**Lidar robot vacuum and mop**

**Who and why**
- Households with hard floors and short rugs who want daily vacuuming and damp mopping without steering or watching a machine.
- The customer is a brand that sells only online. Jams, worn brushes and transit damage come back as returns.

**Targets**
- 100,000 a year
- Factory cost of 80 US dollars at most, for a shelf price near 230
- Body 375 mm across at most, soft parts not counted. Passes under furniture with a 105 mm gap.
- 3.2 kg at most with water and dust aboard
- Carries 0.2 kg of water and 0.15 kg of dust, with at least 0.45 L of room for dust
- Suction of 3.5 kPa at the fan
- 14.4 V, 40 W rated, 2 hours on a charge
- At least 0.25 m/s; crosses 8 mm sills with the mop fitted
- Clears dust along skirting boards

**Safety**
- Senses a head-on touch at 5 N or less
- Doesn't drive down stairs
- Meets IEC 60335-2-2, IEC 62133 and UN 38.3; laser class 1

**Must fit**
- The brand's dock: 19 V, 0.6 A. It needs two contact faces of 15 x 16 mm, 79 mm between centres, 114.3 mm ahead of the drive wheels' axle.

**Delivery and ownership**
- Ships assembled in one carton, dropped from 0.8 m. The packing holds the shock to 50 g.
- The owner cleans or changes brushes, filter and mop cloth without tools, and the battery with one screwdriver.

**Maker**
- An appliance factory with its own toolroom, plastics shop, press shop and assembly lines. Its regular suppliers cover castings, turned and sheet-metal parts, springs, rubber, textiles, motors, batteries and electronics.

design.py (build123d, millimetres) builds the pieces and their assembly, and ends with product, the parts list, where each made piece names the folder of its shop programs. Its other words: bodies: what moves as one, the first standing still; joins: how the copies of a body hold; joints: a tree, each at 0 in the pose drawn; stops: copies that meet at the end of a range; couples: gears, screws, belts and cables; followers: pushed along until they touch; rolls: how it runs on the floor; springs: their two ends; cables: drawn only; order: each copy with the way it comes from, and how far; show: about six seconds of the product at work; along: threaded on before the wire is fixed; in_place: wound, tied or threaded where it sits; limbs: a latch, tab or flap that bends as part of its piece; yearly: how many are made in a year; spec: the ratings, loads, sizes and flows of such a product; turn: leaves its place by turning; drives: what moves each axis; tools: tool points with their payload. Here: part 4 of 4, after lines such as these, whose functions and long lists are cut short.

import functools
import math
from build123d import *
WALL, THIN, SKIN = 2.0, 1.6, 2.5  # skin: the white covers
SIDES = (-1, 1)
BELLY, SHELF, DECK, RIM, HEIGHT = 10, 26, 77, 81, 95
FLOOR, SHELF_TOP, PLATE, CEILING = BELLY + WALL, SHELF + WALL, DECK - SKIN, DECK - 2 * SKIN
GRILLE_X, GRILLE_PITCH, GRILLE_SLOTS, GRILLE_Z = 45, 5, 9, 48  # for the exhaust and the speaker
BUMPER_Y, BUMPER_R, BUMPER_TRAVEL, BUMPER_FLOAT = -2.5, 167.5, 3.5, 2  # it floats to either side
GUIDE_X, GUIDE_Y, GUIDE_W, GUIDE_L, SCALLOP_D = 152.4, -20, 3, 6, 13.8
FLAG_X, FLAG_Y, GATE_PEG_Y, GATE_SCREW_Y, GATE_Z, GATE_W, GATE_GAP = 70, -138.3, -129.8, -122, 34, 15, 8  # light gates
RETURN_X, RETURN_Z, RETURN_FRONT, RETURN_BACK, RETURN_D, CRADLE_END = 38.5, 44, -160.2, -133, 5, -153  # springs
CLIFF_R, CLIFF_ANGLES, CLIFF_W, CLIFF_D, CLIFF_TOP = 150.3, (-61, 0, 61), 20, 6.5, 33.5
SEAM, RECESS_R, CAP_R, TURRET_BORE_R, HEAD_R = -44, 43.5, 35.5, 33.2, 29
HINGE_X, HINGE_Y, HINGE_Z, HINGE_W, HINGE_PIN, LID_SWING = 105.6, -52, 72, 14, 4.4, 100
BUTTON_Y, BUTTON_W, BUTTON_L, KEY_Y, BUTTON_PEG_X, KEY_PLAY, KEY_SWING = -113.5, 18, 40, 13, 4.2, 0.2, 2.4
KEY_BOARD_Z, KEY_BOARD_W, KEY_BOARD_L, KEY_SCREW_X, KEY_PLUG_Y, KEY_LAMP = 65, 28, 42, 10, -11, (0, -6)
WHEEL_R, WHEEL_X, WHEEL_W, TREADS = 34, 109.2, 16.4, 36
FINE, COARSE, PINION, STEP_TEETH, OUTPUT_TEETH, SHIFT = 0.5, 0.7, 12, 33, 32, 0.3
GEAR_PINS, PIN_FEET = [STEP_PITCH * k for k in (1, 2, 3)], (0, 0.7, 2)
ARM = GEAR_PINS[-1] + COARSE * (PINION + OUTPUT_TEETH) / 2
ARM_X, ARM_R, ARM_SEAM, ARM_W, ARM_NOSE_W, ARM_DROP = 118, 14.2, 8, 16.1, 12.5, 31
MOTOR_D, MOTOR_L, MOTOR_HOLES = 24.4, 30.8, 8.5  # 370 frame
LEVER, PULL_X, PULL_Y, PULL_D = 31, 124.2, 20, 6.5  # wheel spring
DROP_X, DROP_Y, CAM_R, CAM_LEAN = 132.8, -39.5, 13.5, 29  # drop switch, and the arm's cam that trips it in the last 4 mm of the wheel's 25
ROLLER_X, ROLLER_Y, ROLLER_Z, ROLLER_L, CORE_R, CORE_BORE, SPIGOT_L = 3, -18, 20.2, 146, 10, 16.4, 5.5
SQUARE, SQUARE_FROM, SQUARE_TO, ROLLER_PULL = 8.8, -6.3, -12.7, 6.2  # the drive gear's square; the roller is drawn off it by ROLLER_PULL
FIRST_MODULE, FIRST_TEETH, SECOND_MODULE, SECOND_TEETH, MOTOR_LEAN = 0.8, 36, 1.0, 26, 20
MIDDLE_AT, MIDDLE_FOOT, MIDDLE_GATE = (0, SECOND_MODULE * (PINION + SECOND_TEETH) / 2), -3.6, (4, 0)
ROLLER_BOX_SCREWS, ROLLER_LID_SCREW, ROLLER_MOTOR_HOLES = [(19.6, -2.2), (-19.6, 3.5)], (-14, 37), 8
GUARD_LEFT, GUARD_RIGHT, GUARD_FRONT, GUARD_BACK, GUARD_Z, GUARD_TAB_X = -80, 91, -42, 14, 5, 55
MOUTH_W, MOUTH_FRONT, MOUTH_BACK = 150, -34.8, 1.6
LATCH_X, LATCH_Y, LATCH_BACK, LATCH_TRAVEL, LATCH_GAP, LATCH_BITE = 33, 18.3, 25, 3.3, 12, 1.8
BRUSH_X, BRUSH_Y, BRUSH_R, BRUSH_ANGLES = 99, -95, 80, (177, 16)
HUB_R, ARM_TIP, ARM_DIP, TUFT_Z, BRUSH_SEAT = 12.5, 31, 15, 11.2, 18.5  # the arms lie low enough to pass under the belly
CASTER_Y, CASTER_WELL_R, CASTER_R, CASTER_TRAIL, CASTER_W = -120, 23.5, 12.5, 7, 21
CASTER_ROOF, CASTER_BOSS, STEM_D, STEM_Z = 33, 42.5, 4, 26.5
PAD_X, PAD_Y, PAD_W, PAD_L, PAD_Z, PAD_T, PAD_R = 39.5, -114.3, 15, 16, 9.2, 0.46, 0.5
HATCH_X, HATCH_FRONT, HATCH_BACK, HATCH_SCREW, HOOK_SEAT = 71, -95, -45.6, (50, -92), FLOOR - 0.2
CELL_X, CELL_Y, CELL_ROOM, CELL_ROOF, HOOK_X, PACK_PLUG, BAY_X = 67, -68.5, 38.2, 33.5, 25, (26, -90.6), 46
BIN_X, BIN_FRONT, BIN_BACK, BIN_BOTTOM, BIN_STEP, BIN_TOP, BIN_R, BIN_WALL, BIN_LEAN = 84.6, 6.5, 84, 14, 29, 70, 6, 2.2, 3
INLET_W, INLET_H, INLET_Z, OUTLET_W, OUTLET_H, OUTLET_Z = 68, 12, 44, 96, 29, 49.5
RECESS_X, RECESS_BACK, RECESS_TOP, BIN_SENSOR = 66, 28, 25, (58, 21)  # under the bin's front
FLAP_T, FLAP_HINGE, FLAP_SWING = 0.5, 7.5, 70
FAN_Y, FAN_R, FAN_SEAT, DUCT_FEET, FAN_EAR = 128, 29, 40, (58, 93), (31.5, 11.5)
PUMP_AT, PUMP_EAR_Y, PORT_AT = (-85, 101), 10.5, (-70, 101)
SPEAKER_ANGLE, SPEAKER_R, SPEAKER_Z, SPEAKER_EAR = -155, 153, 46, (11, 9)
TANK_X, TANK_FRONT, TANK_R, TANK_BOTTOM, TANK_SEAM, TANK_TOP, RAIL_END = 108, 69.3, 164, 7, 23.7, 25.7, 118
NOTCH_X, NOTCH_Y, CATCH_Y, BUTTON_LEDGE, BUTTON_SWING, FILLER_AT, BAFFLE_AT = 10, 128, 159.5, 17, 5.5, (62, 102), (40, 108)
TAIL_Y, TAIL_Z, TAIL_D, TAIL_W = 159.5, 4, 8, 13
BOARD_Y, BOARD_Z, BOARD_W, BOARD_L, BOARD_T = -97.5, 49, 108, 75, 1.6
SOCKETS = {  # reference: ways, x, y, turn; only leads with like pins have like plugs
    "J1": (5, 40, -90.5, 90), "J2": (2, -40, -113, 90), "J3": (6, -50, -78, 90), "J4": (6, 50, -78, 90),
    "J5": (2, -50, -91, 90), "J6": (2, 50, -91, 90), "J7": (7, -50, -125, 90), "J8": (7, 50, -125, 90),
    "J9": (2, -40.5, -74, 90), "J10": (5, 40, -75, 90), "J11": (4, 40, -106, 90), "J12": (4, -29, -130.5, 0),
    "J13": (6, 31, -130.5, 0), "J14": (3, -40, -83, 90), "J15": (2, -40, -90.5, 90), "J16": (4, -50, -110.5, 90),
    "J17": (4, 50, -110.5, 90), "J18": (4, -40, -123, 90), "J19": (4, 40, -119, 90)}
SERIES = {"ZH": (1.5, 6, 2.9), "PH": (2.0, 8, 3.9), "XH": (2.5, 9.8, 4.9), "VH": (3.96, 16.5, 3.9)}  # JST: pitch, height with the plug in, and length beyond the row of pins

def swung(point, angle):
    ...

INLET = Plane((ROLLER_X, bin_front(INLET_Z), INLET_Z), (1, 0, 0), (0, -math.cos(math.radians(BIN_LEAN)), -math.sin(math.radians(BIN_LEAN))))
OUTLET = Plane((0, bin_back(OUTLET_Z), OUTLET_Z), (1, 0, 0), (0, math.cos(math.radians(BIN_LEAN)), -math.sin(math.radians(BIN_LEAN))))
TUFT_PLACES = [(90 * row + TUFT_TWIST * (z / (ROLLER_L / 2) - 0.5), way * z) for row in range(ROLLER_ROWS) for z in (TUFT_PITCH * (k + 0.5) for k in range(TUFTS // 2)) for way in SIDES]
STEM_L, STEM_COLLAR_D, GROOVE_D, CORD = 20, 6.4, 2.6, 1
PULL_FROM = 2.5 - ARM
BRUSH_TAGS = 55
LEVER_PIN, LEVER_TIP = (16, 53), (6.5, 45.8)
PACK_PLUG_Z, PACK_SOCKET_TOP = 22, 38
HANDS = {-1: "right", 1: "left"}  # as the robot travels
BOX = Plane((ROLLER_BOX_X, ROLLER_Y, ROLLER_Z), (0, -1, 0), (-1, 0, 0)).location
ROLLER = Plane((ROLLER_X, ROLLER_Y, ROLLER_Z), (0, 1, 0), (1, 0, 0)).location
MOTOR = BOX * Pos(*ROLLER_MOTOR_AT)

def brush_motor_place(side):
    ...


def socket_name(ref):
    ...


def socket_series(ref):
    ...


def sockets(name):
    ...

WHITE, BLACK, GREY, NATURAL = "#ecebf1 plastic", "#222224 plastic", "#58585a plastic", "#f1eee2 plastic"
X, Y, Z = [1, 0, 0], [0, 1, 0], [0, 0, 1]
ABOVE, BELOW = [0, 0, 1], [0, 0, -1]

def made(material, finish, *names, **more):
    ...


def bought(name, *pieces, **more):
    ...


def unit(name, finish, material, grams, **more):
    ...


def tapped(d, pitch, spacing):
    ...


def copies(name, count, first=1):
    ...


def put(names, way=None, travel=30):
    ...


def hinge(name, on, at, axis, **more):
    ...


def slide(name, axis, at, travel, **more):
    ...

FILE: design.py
def wheel_module(side):
    """Bodies, joins, joints and steps of one wheel module."""
    hand, n = HANDS[side], 1 + (side > 0)
    one = lambda name: f"{name}-{n}"
    several = lambda name, count: copies(name, count, 1 + (n - 1) * count)
    case, cover, housing, out, inward = f"Gear case {hand}-1", f"Gear cover {hand}-1", f"Wheel housing {hand}-1", [side, 0, 0], [-side, 0, 0]
    pins, bearing = [one("Short gear pin"), *several("Long gear pin", 2)], [one("Wheel bearing inner"), one("Wheel bearing outer")]
    train = [("rotor", one("Wheel pinion"), 0), ("first gear", one("First gear"), GEAR_PINS[0]), ("second gear", one("Second gear"), GEAR_PINS[1]),
             ("third gear", one("Third gear"), GEAR_PINS[2]), ("wheel", one("Output gear"), ARM)]
    return {
        "bodies": {f"{hand} arm": [case, cover, one("Wheel motor"), bearing[1], *pins, *several("Wheel motor screw", 2), *several("Gear case screw", 3)],
                   f"{hand} rotor": [one("Wheel rotor"), one("Wheel pinion")], **{f"{hand} {name}": [gear] for name, gear, _ in train[1:4]},
                   f"{hand} wheel": [one("Output gear"), one("Rim"), one("Tyre"), one("Wheel screw"), bearing[0]], f"{hand} drop lever": [one("Drop lever")]},
        "joins": [[one("Wheel pinion"), one("Wheel rotor"), "press"], [bearing[1], case, "glue"], [bearing[0], one("Output gear"), "press"],
                  [one("Tyre"), one("Rim"), "overmould"], *[[pin, case, "press"] for pin in pins]],
        # the arm's spring gives 8.4 N at the tyre; the robot's weight, 12 N a wheel (10 without the tank), holds it on its upper stop
        "joints": [hinge(f"{hand} arm", "frame", (side * ARM_X, -ARM, WHEEL_R), [-1, 0, 0], range=[0, ARM_DROP], lifted=True),
                   *[hinge(f"{hand} {name}", f"{hand} arm", (side * ARM_X, y - ARM, WHEEL_R), X) for name, _, y in train],
                   hinge(f"{hand} drop lever", "frame", (side * DROP_X, DROP_Y - LEVER_PIN[0], LEVER_PIN[1]), X, range=[0, 14])],
        "followers": [{"joint": f"{hand} drop lever", "between": [one("Drop lever"), cover], "toward": -1}],
        "stops": [{"joint": f"{hand} arm", "at": at, "between": [case, housing]} for at in (0, ARM_DROP)],
        "couples": [{"follows": f"{hand} {a[0]}", "drive": f"{hand} {b[0]}", "ratio": -(OUTPUT_TEETH if b[0] == "wheel" else STEP_TEETH) / PINION, "between": [a[1], b[1]]}
                    for a, b in reversed(list(zip(train, train[1:])))],
        "springs": [{"copy": one("Wheel spring"), "from": [f"{hand} arm", [side * PULL_X, PULL_FROM, WHEEL_R + LEVER]], "to": ["frame", [side * PULL_X, PULL_Y, WHEEL_R + LEVER]]}],
        "drives": [{"joint": f"{hand} wheel", "by": [one("Wheel motor"), one("Wheel rotor")], "rated": 0.15, "peak": 0.45, "speed": 510, "brake": False}],
        "order": [{"group": f"{hand} wheel", "steps": [put(one("Rim")), {"put": [one("Tyre")], "in_place": "poured"}]},
                  {"group": f"{hand} drive", "steps": [
                      put(case), put(bearing, out), put(pins, out), put([one("Wheel motor"), one("Wheel rotor")], inward), put(several("Wheel motor screw", 2), out),
                      *[put(gear, out) for _, gear, _ in train], put(cover, out), put(several("Gear case screw", 3), out), put(f"@{hand} wheel", inward, 45), put(one("Wheel screw"), inward)]},
                  put(f"@{hand} drive", [0, -0.09, 1], 80), put(housing, ABOVE, 45), put(several("Housing screw", 3), ABOVE, 45),
                  put([one("Drop switch"), one("Drop lever")], ABOVE), put(one("Switch screw"), ABOVE), put(one("Wheel spring"), ABOVE, 15)]}


MODULES = [wheel_module(side) for side in SIDES]


def both(key):
    return [item for module in MODULES for item in module[key]]


PLUGS = [f"{name}-{k + 1}" for name in sorted({*map(socket_name, SOCKETS)}) for k in range(len(sockets(name)))]
WHEEL_MOTOR, ROLLER_MOTOR = "DC motor 370, 12 V 2 W, with magnetic encoder", "DC motor 385, 14.4 V 8 W, 8000 rpm"
BRUSH_MOTOR, BLOWER = "gear motor 500, 12 V 1 W, 50:1, 150 rpm", "brushless blower motor 14.4 V 25 W, 4 kPa, with driver and speed signal"
DROP = "lever microswitch 30 V 0.1 A"
LIDAR, KEY = "360 degree laser scanner with its motor, 5 V 1.5 W, 300 rpm, class 1", "tact switch 6 x 6 x 5, 24 V 50 mA"
TAPE, HEM_TAPE = "hook-and-loop tape 16 wide", "hook-and-loop tape 8 wide"
ROLLER_TUFTS = copies("Roller tuft", len(TUFT_PLACES))

RED, DARK, PALE, BLUE, YELLOW = "#c0281e plastic", "#161618 plastic", "#e4e4e4 plastic", "#2850b4 plastic", "#e0b820 plastic"
PAIR, THREE, FOUR, FIVE = ([RED, DARK, PALE, BLUE, YELLOW][:count] for count in (2, 3, 4, 5))


def lead(ref, along, d, cores, points, arrives, side=1, last="frame"):
    """A bundle of wires from a plug on the main board, so far along its row of pins; side mirrors its way."""
    _, x, y, turn = SOCKETS[ref]
    top = BOARD_Z + BOARD_T + SERIES[socket_series(ref)][1]
    places = [(x, y + along, top) if turn else (x + along, y, top), *((side * x, y, z) for x, y, z in points)]
    return bundle(d, cores, places, ABOVE, (side * arrives[0], *arrives[1:]), Y if turn else X, last)


def bundle(d, cores, points, leaves, arrives, across, last="frame"):
    places = [Vector(point) for point in points]
    ways = [Vector(leaves), *((b - a).normalized() + (c - b).normalized() for a, b, c in zip(places, places[1:], places[2:])), Vector(arrives)]
    bodies, spread = ["frame"] * len(points[1:]) + [last], d / 2 / math.sin(math.pi / len(cores)) if cores[1:] else 0
    wires = []
    for k, finish in enumerate(cores):
        aside, through = Vector(across).rotate(Axis.Z, 360 * k / len(cores)), []
        for body, place, way in zip(bodies, places, (way.normalized() for way in ways)):
            aside = (aside - way * aside.dot(way)).normalized()
            through.append([body, [round(value, 1) for value in place + aside * spread], [round(value, 2) for value in way]])
        wires.append({"d": d, "finish": finish, "through": through})
    return wires


def side_leads(side):
    wheel, brush_plug, sensors, eye = (("J3", "J5", "J7", "J16"), ("J4", "J6", "J8", "J17"))[side > 0]
    tags = [(brush_motor_place(side) * Pos(10 * way, 0)).position for way in SIDES]
    tags = sorted(((abs(tag.X), tag.Y) for tag in tags), key=lambda tag: tag[1] + tag[0] / 9)
    return [
        *lead(wheel, 2, 1, FIVE, [(58.5, -74.5, 67), (67, -69, 57), (69.5, -62, 43), (82.2, -57.4, 35)], X, side, f"{HANDS[side]} arm"),
        *lead(wheel, -4, 0.8, PAIR, [(57, -81, 65), (80, -75.5, 60), (114, -75, 59), (126, -66, 64), (131.5, -57.5, 67.4), (DROP_X, DROP_Y - 12, 63.2)], BELOW, side),
        *[wire for way, finish, (x, y) in zip(SIDES, PAIR, tags) for wire in lead(brush_plug, way, 1.2, [finish], [(57, -91 + way, 64), (x - 7, y, 61.5), (x, y, BRUSH_TAGS)], BELOW, side)],
        *lead(sensors, -4, 0.8, THREE, [(57.5, -129.5, 65.5), (66.5, -130, 54), (FLAG_X, -130, GATE_Z + WALL)], BELOW, side),
        *lead(sensors, 3, 0.8, FOUR, [(57, -122, 65), (74, -120, 60), (100, -109, 57), (118, -88, 55), (128, -75, 44), (129.5, -73.5, CLIFF_TOP)], BELOW, side),
        *lead(eye, 0, 0.8, FOUR, [(52, -104, 66.5), (64, -96, 63.5), (75, -89, 54), (77, -79, 46), (70, -75, 49), (69, -83, 58), (82, -89, 66), (98, -92, 64), (113, -92, 59.5), (127, -77, 59.5),
                                  (140, -56, 59.5), (144, -38, 57)], (0.2, 1, 0), side),
    ]


# Rails
#   VBAT  14.4 V, 3 A, 6 A at a stall: the pack through its plug under the hatch, J1 and fuse F1. Only the charger and the main switch Q1 hang on it.
#   VSYS  the same behind Q1, for the motor drivers and the blower. The power key turns Q1 on and the controller holds it; off, the pack gives under 0.1 mA.
#   DOCK  19 V, 0.6 A: the two pads through J2, fuse F2 and a diode to the charger U2. It needs no controller: it trickles a flat pack, then gives 0.5 A up to 16.8 V, within the thermistor's limits.
#   RAW   VSYS or the dock, each through a diode, so that the dock wakes a robot whose pack is flat.
#   +5V   1 A from RAW by the step-down converter U3: scanner (switched), pump and audio amplifier.
#   +3V3  1 A from RAW by the step-down converter U4: controller, Linux module with the map and the radio, gyroscope, sensors and keys.
# Drives and sensors
#   Wheel motors: bridges U5 and U6 (limited to 0.53 A, which spares the gears), J3 and J4, which also carry each encoder and drop switch.
#   Roller: bridge U9 (limited to 3.3 A) with a shunt that senses a jam and a resettable fuse, J9 (10 A).
#   Side brushes: a transistor, a shunt that senses a jam and a resettable fuse each, J5 and J6. Pump: a transistor, J14. Speaker: amplifier U8, J15.
#   Blower: its own driver, with supply, speed command and speed signal on J11 (3 A).
#   On the chassis: side cliff sensors and bumper gates, J7 and J8; front cliff sensor, J12; bin sensor, J19, without which blower and roller stay off.
#   In the shell: scanner, J10; keys and lamp, J13; wall eyes, J16 and J17; dock eye, J18. Their leads lie in loops, and are plugged in with the shell held 90 above its place.
#   Either key, or a wheel that hangs 21 down, has the controller stop the drives; a watchdog reset lets Q1 go, which cuts them.
#   A lead fits no socket that would harm it: wheels have 6 ways, side sensors 7, the scanner 5, the 3.3 V eyes and sensors 4, the pump 3 and the brushes 2; the rest are of other series.
#   Supply wires that share a pin are spliced at their plug; the splices, sleeves and ties aren't drawn
CABLES = [
    *side_leads(-1), *side_leads(1),
    *lead("J1", 0, 1.3, FIVE, [(50, -86, 68.5), (62, -85.5, 55), (54, -87.5, 44.5), (34, -90, 44.8), (*PACK_PLUG, PACK_SOCKET_TOP)], BELOW),
    # the pack's own lead is 115 long: it is plugged in with the pack lying beside its pocket
    *bundle(1.3, FIVE, [(*PACK_PLUG, PACK_PLUG_Z), (19, -90.8, 15.2), (8, -90.8, 14.8), (-22, -90.8, 14.8), (-33, -90.8, 15.2), (-41, -90.8, 22), (-32, -90.8, 29), (-14, -90.8, 29), (-5, -86.6, 26.5)], BELOW, (0.5, 1, -0.4), Y),
    *lead("J2", -1, 1.2, [RED], [(-47, -117, 65.8), (-57, -116.5, 55), (-55, -116, 38), (-47, -115, 23), (-PAD_X - 5.5, PAD_Y, FLOOR + PAD_T)], BELOW),
    *lead("J2", 1, 1.2, [DARK], [(-47, -115.4, 66.8), (-57.5, -114.2, 54), (-48, -111, 43.5), (0, -109, 42), (27, -111, 36), (PAD_X - 5.5, PAD_Y, FLOOR + PAD_T)], BELOW),
    *lead("J9", -2, 1.4, [RED], [(-44, -74.5, 71.1), (-49.5, -70.5, 66), (-47.5, -58, 56), (-41, -43, 49.5), (-40.4, -35.6, 55.7)], ABOVE),
    *lead("J9", 2, 1.4, [DARK], [(-42.5, -69, 71.1), (-46, -63.5, 67), (-44, -55, 55), (-39, -42, 48), (-38.5, -22, 48.5), (-40.4, -13.6, 55.7)], ABOVE),
    *lead("J10", 0, 0.9, FOUR, [(46, -70, 66.3), (62, -58, 65), (78, -40, 62), (80, -16, 59), (69, -11, 57), (64, -32, 58), (62, -52, 59), (53, -58.5, 60), (46, -47.8, 60)], Y),
    *lead("J11", 0, 1.2, FOUR, [(47.5, -100, 68.5), (68, -92, 67), (84, -74, 64), (93, -35, 62), (94, 10, 62), (93.9, 49, 62), (93.4, 82, 65), (80, 103, 67.7), (60, 110, 67.8),
                                (36, 118, 67.8), (15, 122.5, 67)], (-1, 0.3, 0)),
    *lead("J12", 0, 0.8, FOUR, [(-26, -137, 65), (-19, -143.5, 54), (-11, -148.5, 43), (-9, -149.5, CLIFF_TOP)], BELOW),
    *lead("J18", 0, 0.8, THREE, [(-36, -117, 66), (-34, -100, 66.5), (-27, -90, 66.5), (-19, -98, 66.5), (-19, -122, 66), (-21, -138, 64), (-17, -146.5, 58.5), (-8.5, -148.7, 57)], X),
    *lead("J19", 0, 0.8, THREE, [(42, -112, 66), (44, -96, 65), (56, -70, 65.5), (58, -54, 54), (58, -18, 46), (58, -4, 42.5), (58, 3.3, 34), (58, 7.1, 24), (BIN_SENSOR[0], BIN_SENSOR[1] - 4.5, FLOOR + 4.5)], Y),
    *lead("J13", 0, 0.8, FIVE + [PALE], [(32, -123, 66), (34, -106, 65), (33, -89, 64.5), (22, -83.5, 64.5), (10, -83.5, 64), (-4, -83.5, 64), (-10, -86.5, 63.5), (-4, -89.5, 63.5), (14, -89.5, 64.5), (23, -98, 66), (25, -116, 67),
                                         (21, -124, 68), (KEY_BOARD_W / 2, BUTTON_Y + KEY_PLUG_Y, KEY_BOARD_Z + 3)], (-1, 0, 0)),
    *lead("J14", 0, 0.9, PAIR, [(-48, -84, 67), (-82, -77, 61.8), (-115, -75, 60.5), (-127, -64, 65.5), (-130, -53, 67), (-130.5, -38, 67), (-131.8, -22, 62), (-138, -4, 59), (-137, 28, 58), (-117, 68, 44), (-114, 93, 38),
                                (-103, PUMP_AT[1], 37)], X),
    *lead("J15", 0, 0.9, PAIR, [(-48, -87, 67), (-84, -77.5, 64), (-114, -75.5, 62.5), (-128, -65.5, 65), (-135, -53, 67), (-133, -38, 67), (-132.5, -22, 65), (-139.5, -4, 61.5), (-138, 29, 60), (-113, 82, 50), (-82, 116, 49),
                                (-62.5, 134.1, SPEAKER_Z + 1)], (-0.1, 1, 0)),
]

product = {
    "name": "Lidar vacuum and mop robot",
    "yearly": 100000,
    "pieces": {
        **made("ABS", WHITE, "Shell", "Deck panel", "Lid", "Bumper"),
        **made("ABS", "#f8f8fa plastic", "Button cap"),
        **made("PC-ABS", WHITE, "Turret guard"),
        **made("ABS", BLACK, "Chassis", "Bumper strip", "Battery hatch", "Wheel housing left", "Wheel housing right", "Gear case left", "Gear case right",
               "Rim", "Roller housing", "Roller gear case", "Roller guard", "Latch cover", "Fan duct", "Exhaust duct", "Filter frame",
               "Tank base", "Tank top", "Mop plate", "Bearing block", "Drive cap", "Idle cap"),
        **made("ABS", GREY, "Roller core"),
        **made("ABS", "clear", "Bin", "Bin lid"),
        **made("PC", "#08080a plastic", "Front window", "Side window"),
        **made("acetal (POM)", NATURAL, "Wheel pinion", "Second gear", "Middle gear"),
        **made("PA6", NATURAL, "First gear", "Roller pinion", "Drive gear"),
        **made("PA6-GF30", GREY, "Third gear", "Output gear"),  # the gears run in grease
        **made("acetal (POM)", BLACK, "Gear cover left", "Gear cover right", "Roller gear cover", "Latch", "Caster roller", "Tail roller"),
        **made("PA6", BLACK, "Caster fork"),
        **made("TPE", "#48484a plastic", "Tyre"),
        **made("TPE", "#77777a plastic", "Roller blades"),
        **made("TPU", "#101014 plastic", "Brush hub"),
        **made("silicone", GREY, "Filler plug", "Air port"),
        **made("rubber NBR", "black rubber", "Scraper", "Bin flap"),
        **made("foam", "black rubber", "Inlet seal", "Outlet seal", "Fan seal", "Bin seal", "Duct seal", "Prefilter", "Battery pad"),
        **made("felt", NATURAL, "Wick"),
        **made("fabric", "#2a68c8 plastic", "Mop cloth"),
        **made("brass C260", "nickel", "Charging pad", set=True),
        **made("cold-heading steel C10C", "zinc steel", "Caster stem"),  # shank and collar turn in silicone grease
        **made("stainless steel 304", "stainless steel", "Wheel spring", "Bumper spring", "Latch spring"),
        **made("FR4", "green plastic", "Main board", "Key board"),
        **bought("TAPPING 2.9x9.5", "Shell screw", "Lidar screw", "Eye screw", "Gate screw", "Board screw", "Housing screw", "Wheel screw", "Roller housing screw",
                 "Gearbox cover screw", "Brush motor screw", "Duct screw", "Deck screw", "Unit screw"),
        **bought("TAPPING 2.9x13", "Blower screw"), **bought("TAPPING 2.9x16", "Gearbox screw"),
        **bought("TAPPING 2.2x6.5", "Switch screw", "Key board screw"), **bought("TAPPING 2.2x6.5", "Hatch screw", finish="blackened steel"),
        **bought("TAPPING 2.2x9.5", "Gear case screw", "Strip screw", finish="blackened steel"),
        **bought("ISO7045 M3x5", "Wheel motor screw"), **bought("ISO7045 M2.5x5", "Roller motor screw"),  # with a locking patch
        **bought("ISO2338 2x10", "Short gear pin"), **bought("ISO2338 2x14", "Long gear pin"),
        **bought("ISO2338 2x22", "Tail axle", material="stainless steel 304", finish="stainless steel"),  # it runs wet, behind the mop
        **bought("ISO2338 3x18", "Middle pin"), **bought("ISO2338 3x28", "Caster axle"), **bought(f"ORING {GROOVE_D}x{CORD}", "Caster ring"),  # the ring retains the caster and seals nothing
        **bought("BEARING 688", "Wheel bearing inner", "Wheel bearing outer"), **bought("BEARING 6801", "Drive bearing inner", "Drive bearing outer"),
        **bought("BEARING 685", "Idle bearing inner", "Idle bearing outer"),
        "Wheel motor": unit(WHEEL_MOTOR, "zinc steel", "steel", 56, threads=tapped(3, 0.5, (0, MOTOR_HOLES))), "Wheel rotor": unit(WHEEL_MOTOR, "steel", "steel", 3),
        "Roller motor": unit(ROLLER_MOTOR, "zinc steel", "steel", 78, threads=tapped(2.5, 0.45, (ROLLER_MOTOR_HOLES, 0))), "Roller rotor": unit(ROLLER_MOTOR, "steel", "steel", 1.7),
        "Brush motor": unit(BRUSH_MOTOR, "zinc steel", "steel", 58), "Brush shaft": unit(BRUSH_MOTOR, BLACK, "acetal (POM)", 3),
        "Blower": unit(BLOWER, BLACK, "PC-ABS", 105), "Impeller": unit(BLOWER, GREY, "PA6-GF30", 30),
        "Lidar base": unit(LIDAR, "#0c0c0e plastic", "PC-ABS", 115), "Lidar head": unit(LIDAR, "#0c0c0e plastic", "PC", 50),
        "Key switch": unit(KEY, BLACK, "PA6", 0.2), "Key plunger": unit(KEY, BLACK, "PA6", 0.05),
        "Battery": unit("lithium-ion pack 4S1P 18650, 14.4 V 2900 mAh, with protection board and thermistor", "#2f6fd0 plastic", "PVC", 200),

        "Pump": unit("diaphragm air pump 5 V 0.5 W, 10 kPa at most", "zinc steel", "steel", 16), "Speaker": unit("loudspeaker 28 mm, 8 ohm 1 W", BLACK, "ABS", 9),
        "Cliff sensor": unit("infrared reflex sensor 3.3 V, with lead", "#18181a plastic", "PC", 3), "Infrared eye": unit("infrared emitter and receiver module 3.3 V, with lead", "#0c0c0e plastic", "PC", 3),
        "Light gate": unit("slotted photo interrupter 3.3 V, 8 mm gap, with lead", BLACK, "PC", 2), "Drop switch": unit(DROP, BLACK, "PA6", 2), "Drop lever": unit(DROP, "stainless steel", "steel", 0.2),
        "Battery plug": unit("JST XH 5 way header and plug, two 3 A pins for each pole", NATURAL, "PA6", 1.1),
        "Battery socket": unit("snap-in panel socket 5 way with the pack's plug, two 3 A pins for each pole", NATURAL, "PA6", 2),
        **{name: unit("NdFeB disc magnet 6 x 2, N42", "nickel", "steel", 0.4) for name in ("Lid magnet", "Bin magnet")},
        "Bin sensor": unit("Hall switch 3.3 V, with lead", BLACK, "PC", 1), "Roller plug": unit("JST VH 2 way header and plug, 10 A", NATURAL, "PA6", 1.2),
        "Blower plug": unit("JST XH 4 way header and plug, 3 A", NATURAL, "PA6", 0.9), "Dock plug": unit("JST XH 2 way header and plug, 3 A", NATURAL, "PA6", 0.5),
        "Key plug": unit("JST ZH 6 way header and plug, 1 A", NATURAL, "PA6", 0.4), "Speaker plug": unit("JST ZH 2 way header and plug, 1 A", NATURAL, "PA6", 0.15),
        # it opens at 13 times the water's head: with the pump off, or the tank out, no air gets in and so no water out
        "Air valve": unit("silicone duckbill valve for a 4 mm spigot, opens at 2 kPa", GREY, "silicone", 0.15),
        **{f"Plug {ways} way": unit(f"JST PH {ways} way header and plug, 2 A", NATURAL, "PA6", 0.15 * ways) for ways in range(2, 8)},
        "Filter": unit("pleated H12 air filter 93 x 26 x 10", "white paint", "PET", 7),
        "Tuft": unit("tuft of PA6 bristles 0.2", "#0c0c0e plastic", "PA6", 0.4, flexible=True),
        "Roller tuft": unit("stapled tuft of PA6 bristles 0.15", "#3a3a3c plastic", "PA6", 0.04, flexible=True),
        "Hook tape": unit(TAPE, BLACK, "fabric", 0.3), "Loop tape": unit(TAPE, BLACK, "fabric", 0.3),
        "Hem hook tape": unit(HEM_TAPE, BLACK, "fabric", 0.6), "Hem loop tape": unit(HEM_TAPE, BLACK, "fabric", 0.6),
    },
    "bodies": {
        "frame": ["Chassis-1"], **MODULES[0]["bodies"], **MODULES[1]["bodies"],
        "roller": ["Roller core-1", "Roller blades-1", *ROLLER_TUFTS, "Drive cap-1", "Idle cap-1", "Drive gear-1", "Drive bearing inner-1", "Idle bearing inner-1"],
        "middle gear": ["Middle gear-1"], "roller rotor": ["Roller rotor-1", "Roller pinion-1"],
        **{f"{HANDS[side]} brush": [f"Brush shaft-{n}", f"Brush hub-{n}", *copies("Tuft", 3, 3 * n - 2)] for n, side in enumerate(SIDES, 1)},
        **{f"{HANDS[side]} latch": [f"Latch-{n}"] for n, side in enumerate(SIDES, 1)},
        "caster": ["Caster fork-1", "Caster stem-1", "Caster ring-1", "Caster axle-1"], "caster roller": ["Caster roller-1"],
        "lidar": ["Lidar head-1"], "fan": ["Impeller-1"], "lid": ["Lid-1", "Lid magnet-1"],
        "bumper": ["Bumper-1", "Bumper strip-1", "Front window-1", *copies("Side window", 2), *copies("Strip screw", 6)],
        "bin": ["Bin-1", "Bin flap-1", "Bin magnet-1", "Bin lid-1", "Bin seal-1", "Filter frame-1", "Prefilter-1", "Filter-1"],
        "tank": ["Tank base-1", "Tank top-1", "Air valve-1", "Filler plug-1", "Mop plate-1", *copies("Wick", 4), *copies("Hook tape", 2), *copies("Loop tape", 2),
                 "Hem hook tape-1", "Hem loop tape-1", "Mop cloth-1", "Tail axle-1"],
        "tail roller": ["Tail roller-1"],
    },
    "joins": [  # the welds are ultrasonic; bearings are set in epoxy, and pressed pins and sensors are also shut in by their neighbours
        *both("joins"),
        ["Button cap-1", "Shell-1", "weld"], *[[name, "Key board-1", "solder"] for name in copies("Key switch", 2)], *[[name, "Main board-1", "solder"] for name in PLUGS],
        *[[name, "Bumper-1", "weld"] for name in ("Front window-1", *copies("Side window", 2))],
        *[[name, "Chassis-1", "press"] for name in (*copies("Cliff sensor", 3), "Air port-1")], *[[name, "Chassis-1", "stake"] for name in copies("Charging pad", 2)],
        ["Battery pad-1", "Chassis-1", "glue"], ["Inlet seal-1", "Roller housing-1", "glue"], ["Outlet seal-1", "Fan duct-1", "glue"], ["Fan seal-1", "Fan duct-1", "glue"],
        ["Duct seal-1", "Chassis-1", "glue"], ["Battery socket-1", "Chassis-1", "snap"], ["Lid magnet-1", "Lid-1", "glue"], ["Lid magnet-2", "Shell-1", "glue"],
        ["Roller pinion-1", "Roller rotor-1", "press"], ["Middle pin-1", "Roller gear case-1", "press"], ["Drive bearing outer-1", "Roller gear case-1", "glue"],
        ["Drive bearing inner-1", "Drive gear-1", "press"], ["Idle bearing inner-1", "Idle cap-1", "press"], ["Idle bearing outer-1", "Bearing block-1", "glue"],
        ["Drive cap-1", "Roller core-1", "glue"], ["Idle cap-1", "Roller core-1", "glue"], ["Roller blades-1", "Roller core-1", "overmould"],
        *[[name, "Roller core-1", "press"] for name in ROLLER_TUFTS],
        ["Scraper-1", "Roller guard-1", "glue"], ["Latch cover-1", "Roller guard-1", "weld"],
        *[[f"Brush hub-{n}", f"Brush shaft-{n}", "snap"] for n in (1, 2)], *[[f"Brush hub-{k // 3 + 1}", f"Tuft-{k + 1}", "overmould"] for k in range(6)],
        ["Caster stem-1", "Caster fork-1", "press"], ["Caster axle-1", "Caster fork-1", "snap"],
        ["Bin lid-1", "Bin-1", "snap"], ["Bin seal-1", "Bin lid-1", "glue"], ["Filter frame-1", "Bin-1", "snap"], ["Filter-1", "Filter frame-1", "snap"],
        ["Bin flap-1", "Bin-1", "glue"], ["Bin magnet-1", "Bin-1", "glue"], ["Bin sensor-1", "Chassis-1", "glue"],
        ["Tank top-1", "Tank base-1", "weld"], ["Filler plug-1", "Tank top-1", "press"], ["Tail axle-1", "Mop plate-1", "snap"],
        ["Mop plate-1", "Tank base-1", "snap"], ["Air valve-1", "Tank top-1", "press"],
        *[[name, "Mop plate-1", "glue"] for name in (*copies("Hook tape", 2), "Hem hook tape-1")], *[[name, "Mop cloth-1", "sew"] for name in (*copies("Loop tape", 2), "Hem loop tape-1")],
    ],
    "joints": [
        *both("joints"),
        hinge("roller", "frame", ROLLER.position, X), hinge("middle gear", "frame", (BOX * Pos(*MIDDLE_AT)).position, X), hinge("roller rotor", "frame", MOTOR.position, X),
        *[hinge(f"{HANDS[side]} brush", "frame", (side * BRUSH_X, BRUSH_Y, BRUSH_SEAT), [0, 0, -side]) for side in SIDES],
        hinge("caster", "frame", (0, CASTER_Y, CASTER_ROOF), Z), hinge("caster roller", "caster", (0, CASTER_Y + CASTER_TRAIL, CASTER_R), X),
        hinge("lidar", "frame", (0, SEAM, PLATE), Z), hinge("fan", "frame", (0, FAN_Y, 60), Z),
        hinge("lid", "frame", (0, HINGE_Y, HINGE_Z), X, range=[0, LID_SWING], holds_by="hand"),  # the magnets hold it shut with 3.5 N; open, it leans past centre
        slide("bumper", Y, (0, GUIDE_Y, SHELF_TOP), BUMPER_TRAVEL),  # a knock from one side sends that end back up its ramp, and trips that side's gate; the skew isn't a joint
        *[slide(f"{HANDS[side]} latch", [-side, 0, 0], (side * 20, LATCH_Y, FLOOR + 1), LATCH_TRAVEL) for side in SIDES],
        slide("bin", Z, (0, 45, BIN_TOP), 70, comes_out=True, lifts_off=True, after={"lid": LID_SWING}),
        slide("tank", Y, (0, 90, TANK_SEAM), 110, comes_out=True, after={"tank button": BUTTON_SWING}, holds_by=["Tank top-1", "Chassis-1"]),
        hinge("tail roller", "tank", (0, TAIL_Y, TAIL_Z), X),
    ],
    "limbs": [
        {"name": "tank button", "of": "Tank top-1", "box": [[0.5 - NOTCH_X, NOTCH_Y + 1, 14], [NOTCH_X - 0.5, 166, SHELF_TOP]], "at": [0, NOTCH_Y + 1, TANK_SEAM + 1], "axis": [-1, 0, 0], "range": [0, BUTTON_SWING]},
        {"name": "bin flap", "of": "Bin flap-1", "box": [[-INLET_W, -INLET_H, -1], [INLET_W, FLAP_HINGE, 1]], "at": list(INLET.from_local_coords((0, FLAP_HINGE, -BIN_WALL - FLAP_T / 2))), "axis": X,
         "range": [0, FLAP_SWING]},
        *[{"name": name, "of": "Button cap-1", "box": [[-10, min(2 * way, 21 * way), 70], [10, max(2 * way, 21 * way), 78]], "at": [0, BUTTON_Y + 2 * way, DECK - 0.5], "axis": [-way, 0, 0],
           "range": [0, KEY_SWING], "with": [f"Key plunger-{n}"]}  # the plunger moves only once its play is taken up
          for n, (name, way) in enumerate((("power key", -1), ("home key", 1)), 1)],
    ],
    "stops": [
        *both("stops"),
        {"joint": "lid", "at": 0, "between": ["Lid-1", "Shell-1"]}, {"joint": "lid", "at": LID_SWING, "between": ["Lid-1", "Shell-1"]},
        *[{"joint": "bumper", "at": at, "between": ["Bumper strip-1", "Chassis-1"]} for at in (0, BUMPER_TRAVEL)],
        *[{"joint": f"{HANDS[side]} latch", "at": at, "between": [f"Latch-{n}", other]} for n, side in enumerate(SIDES, 1) for at, other in ((0, "Latch cover-1"), (LATCH_TRAVEL, "Roller guard-1"))],
        {"joint": "bin", "at": 0, "between": ["Bin-1", "Chassis-1"]}, {"joint": "tank", "at": 0, "between": ["Tank base-1", "Chassis-1"]},
    ],
    "couples": [
        *both("couples"),
        {"follows": "middle gear", "drive": "roller", "ratio": -SECOND_TEETH / PINION, "between": ["Middle gear-1", "Drive gear-1"]},
        {"follows": "roller rotor", "drive": "middle gear", "ratio": -FIRST_TEETH / PINION, "between": ["Roller pinion-1", "Middle gear-1"]},
    ],
    "followers": both("followers"),
    "springs": [
        *both("springs"),
        *[{"copy": f"Bumper spring-{n}", "from": ["bumper", [side * RETURN_X, RETURN_FRONT, RETURN_Z]], "to": ["frame", [side * RETURN_X, RETURN_BACK, RETURN_Z]]} for n, side in enumerate(SIDES, 1)],
        {"copy": "Latch spring-1", "from": ["right latch", [-LATCH_GAP, LATCH_Y, FLOOR + 1.8]], "to": ["left latch", [LATCH_GAP, LATCH_Y, FLOOR + 1.8]]},
    ],
    "drives": [
        *both("drives"),
        # 385 motor, 8,000 rpm, 9 mN m rated and 45 stalled, through 6.5 to 1 at 85 %
        {"joint": "roller", "by": ["Roller motor-1", "Roller rotor-1"], "rated": 0.05, "peak": 0.25, "speed": 7380, "brake": False},
        *[{"joint": f"{HANDS[side]} brush", "by": [f"Brush motor-{n}", f"Brush shaft-{n}"], "rated": 0.03, "peak": 0.12, "speed": 900, "brake": False} for n, side in enumerate(SIDES, 1)],
        {"joint": "lidar", "by": ["Lidar base-1", "Lidar head-1"], "rated": 0.003, "peak": 0.01, "speed": 1800, "brake": False},
        {"joint": "fan", "by": ["Blower-1", "Impeller-1"], "rated": 0.007, "peak": 0.02, "speed": 141000, "brake": False},  # the controller's cap, 94 % of full speed
    ],
    "rolls": {"along": [0, -1, 0], "wheels": [["right wheel", "Tyre-1"], ["left wheel", "Tyre-2"], ["caster roller", "Caster roller-1"]]},
    "cables": CABLES,
    "order": [
        put("Chassis-1"), put(copies("Charging pad", 2), BELOW, 10), put(copies("Cliff sensor", 3), ABOVE), put(copies("Light gate", 2), ABOVE), put(copies("Gate screw", 2), ABOVE),
        put("Battery socket-1", ABOVE), put("Bin sensor-1", ABOVE),
        {"group": "caster roller", "steps": [put("Caster roller-1"), put("Caster axle-1", X)]},
        {"group": "caster", "steps": [put("Caster fork-1"), put("Caster stem-1", ABOVE), put("Caster ring-1", ABOVE, 10), put("@caster roller", BELOW)]},
        put("@caster", BELOW, 45),
        {"group": "gearbox", "steps": [
            put("Roller gear case-1"), put(["Drive bearing inner-1", "Drive bearing outer-1"], [-1, 0, 0]), put("Middle pin-1", [-1, 0, 0]), put(["Roller motor-1", "Roller rotor-1"], X),
            *[put(names, [-1, 0, 0]) for names in (copies("Roller motor screw", 2), "Drive gear-1", "Middle gear-1", "Roller pinion-1", "Roller gear cover-1", "Gearbox cover screw-1")]]},
        {"group": "roller", "steps": [
            put("Roller core-1"), {"put": ["Roller blades-1"], "in_place": "poured"},
            *[put(ROLLER_TUFTS[k:k + 2], [0, *swung((1, 0), TUFT_PLACES[k][0])], 20) for k in range(0, len(TUFT_PLACES), 2)],
            put("Drive cap-1", [-1, 0, 0]), put("Idle cap-1", X), put(["Idle bearing inner-1", "Idle bearing outer-1"], X), put("Bearing block-1", X)]},
        {"group": "roller module", "steps": [
            put("Roller housing-1"), put("Inlet seal-1", Y, 10), put("@gearbox", [-1, 0, 0], 50), put(copies("Gearbox screw", 2), [-1, 0, 0])]},
        put("@roller module", ABOVE, 70), put(copies("Roller housing screw", 4), ABOVE, 45),
        {"put": ["@roller"], "path": [[ROLLER_PULL, 0, 0], [0, 0, -45]]},
        *both("order"),
        {"group": "guard", "steps": [put("Roller guard-1"), put("Scraper-1", [0, -1, 0], 10)]},
        {**put("@guard", [0, 0.5, -1]), "turn": {"at": [0, GUARD_FRONT, BELLY], "axis": X, "angle": -30}},
        put(copies("Latch", 2), ABOVE), put("Latch spring-1", ABOVE), put("Latch cover-1", ABOVE),  # the maker fits these to the guard first, and pinches them to put it in
        put(["Brush motor-1", "Brush shaft-1"], ABOVE, 55), put(["Brush motor-2", "Brush shaft-2"], ABOVE, 55), put(copies("Brush motor screw", 4), ABOVE, 40),
        {"group": "fan duct", "steps": [put("Fan duct-1"), put("Outlet seal-1", [0, -1, 0], 10), put("Fan seal-1", ABOVE)]},
        put("Duct seal-1", ABOVE), put("@fan duct", ABOVE), put(["Blower-1", "Impeller-1"], ABOVE, 35), put(copies("Blower screw", 2), ABOVE, 40), put("Exhaust duct-1", ABOVE, 45), put(copies("Duct screw", 4), ABOVE, 45),
        put("Air port-1", ABOVE), put("Pump-1", ABOVE), put("Speaker-1", ABOVE), put(copies("Unit screw", 4), ABOVE),
        {"group": "main board", "steps": [put("Main board-1"), put(PLUGS, ABOVE, 15)]},
        put("@main board", ABOVE), put(copies("Board screw", 4), ABOVE),
        {"group": "key board", "steps": [put("Key board-1"), put(["Key switch-1", "Key plunger-1"], ABOVE, 10), put(["Key switch-2", "Key plunger-2"], ABOVE, 10)]},
        {"group": "filter", "steps": [put("Filter frame-1"), put("Prefilter-1", list(OUTLET.z_dir)), put("Filter-1", list(OUTLET.z_dir))]},
        {"group": "bin lid", "steps": [put("Bin lid-1"), put("Bin seal-1", BELOW)]},
        {"group": "bin", "steps": [put("Bin-1"), put("Bin magnet-1", BELOW, 15), {"put": ["Bin flap-1"], "path": [[0, 5, 0], [0, 0, 40]]}, put("@filter", list(OUTLET.z_dir)), put("@bin lid", ABOVE)]},
        {"group": "lid", "steps": [put("Lid-1"), put("Lid magnet-1", BELOW, 10)]},
        {"group": "shell", "steps": [
            put("Shell-1"), put("Turret guard-1", BELOW, 70), put(["Lidar base-1", "Lidar head-1"], BELOW, 70), put(copies("Lidar screw", 3), BELOW, 50),
            put("Button cap-1", ABOVE, 15), put("@key board", BELOW, 50), put(copies("Key board screw", 2), BELOW, 50), put(copies("Infrared eye", 3), BELOW, 40), put(copies("Eye screw", 3), BELOW, 50),
            put("@bin", ABOVE, 70),  # the maker drops it in last, under the open lid
            put("Lid magnet-2", ABOVE, 10), put("@lid", ABOVE, 40), put("Deck panel-1", ABOVE), put(copies("Deck screw", 4), BELOW, 50)]},
        put("@shell", ABOVE, 70), put(copies("Shell screw", 8), BELOW, 70),
        put(copies("Bumper spring", 2), [0, -1, 0], 35),  # they lie free in their cradles until the bumper, coming the same way, presses them
        {"group": "bumper", "steps": [put("Bumper-1"), put("Front window-1", Y, 15), put("Side window-1", [1, 0.2, 0], 15), put("Side window-2", [-1, 0.2, 0], 15)]},
        put("@bumper", [0, -1, 0], 170), put("Bumper strip-1", BELOW, 60), put(copies("Strip screw", 6), BELOW, 60),
        put("Battery pad-1", BELOW, 40), put("Battery-1", BELOW, 40),
        {**put("Battery hatch-1", [0, -0.5, -1]), "turn": {"at": [0, HATCH_BACK, BELLY], "axis": X, "angle": 36}}, put(copies("Hatch screw", 2), BELOW),
        *[step for n in (1, 2) for step in ({"group": f"brush {n}", "steps": [put(copies("Tuft", 3, 3 * n - 2)), {"put": [f"Brush hub-{n}"], "in_place": "poured"}]}, put(f"@brush {n}", BELOW))],
        {"group": "tail roller", "steps": [put("Tail roller-1"), put("Tail axle-1", X)]},
        {"group": "mop", "steps": [put("Mop plate-1"), put("@tail roller", BELOW), put(copies("Wick", 4), ABOVE),
                                   put(["Hook tape-1", "Loop tape-1"], BELOW), put(["Hook tape-2", "Loop tape-2"], BELOW), put(["Hem hook tape-1", "Hem loop tape-1"], BELOW),
                                   put("Mop cloth-1", BELOW)]},  # the loop tapes come sewn to the cloth
        {"group": "tank top", "steps": [put("Tank top-1"), put("Air valve-1", BELOW, 15)]},
        {"group": "tank", "steps": [put("Tank base-1"), put("@tank top", ABOVE), put("Filler plug-1", ABOVE), put("@mop", BELOW)]},
        put("@tank", Y, 110),
    ],
    "show": [
        {"move": {"power key": KEY_SWING}, "seconds": 0.2}, {"move": {"power key": 0, "lidar": 180, "fan": 720}, "seconds": 0.3},
        {"move": {"roll": 240, "lidar": 2520, "fan": 7200, "roller": 1800, "left brush": 720, "right brush": 720}, "seconds": 2.5, "steady": True},
        {"move": {"bumper": BUMPER_TRAVEL}, "seconds": 0.2},
        {"move": {"bumper": 0, "roll": 120, "lidar": 3600, "fan": 10800, "roller": 2520, "left brush": 1080, "right brush": 1080}, "seconds": 1.2},
        {"move": {"lid": LID_SWING}, "seconds": 1}, {"move": {"bin": 70}, "seconds": 0.8},
    ],
    "tools": [{"on": "Tank base-1", "at": [0, 110, 16], "payload_kg": 0.2}, {"on": "Bin-1", "at": [0, 40, 40], "payload_kg": 0.15}],
    "spec": {"size": [None, None, HEIGHT], "grams": 2900, "volts": 14.4, "watts": 40, "run_hours": 2,
             "flows": [{"of": "air", "in": [ROLLER_X + 12, MOUTH_FRONT + 2, GUARD_Z + 1], "out": [65, 144, GRILLE_Z], "open": {"bin flap": FLAP_SWING}}]},
}
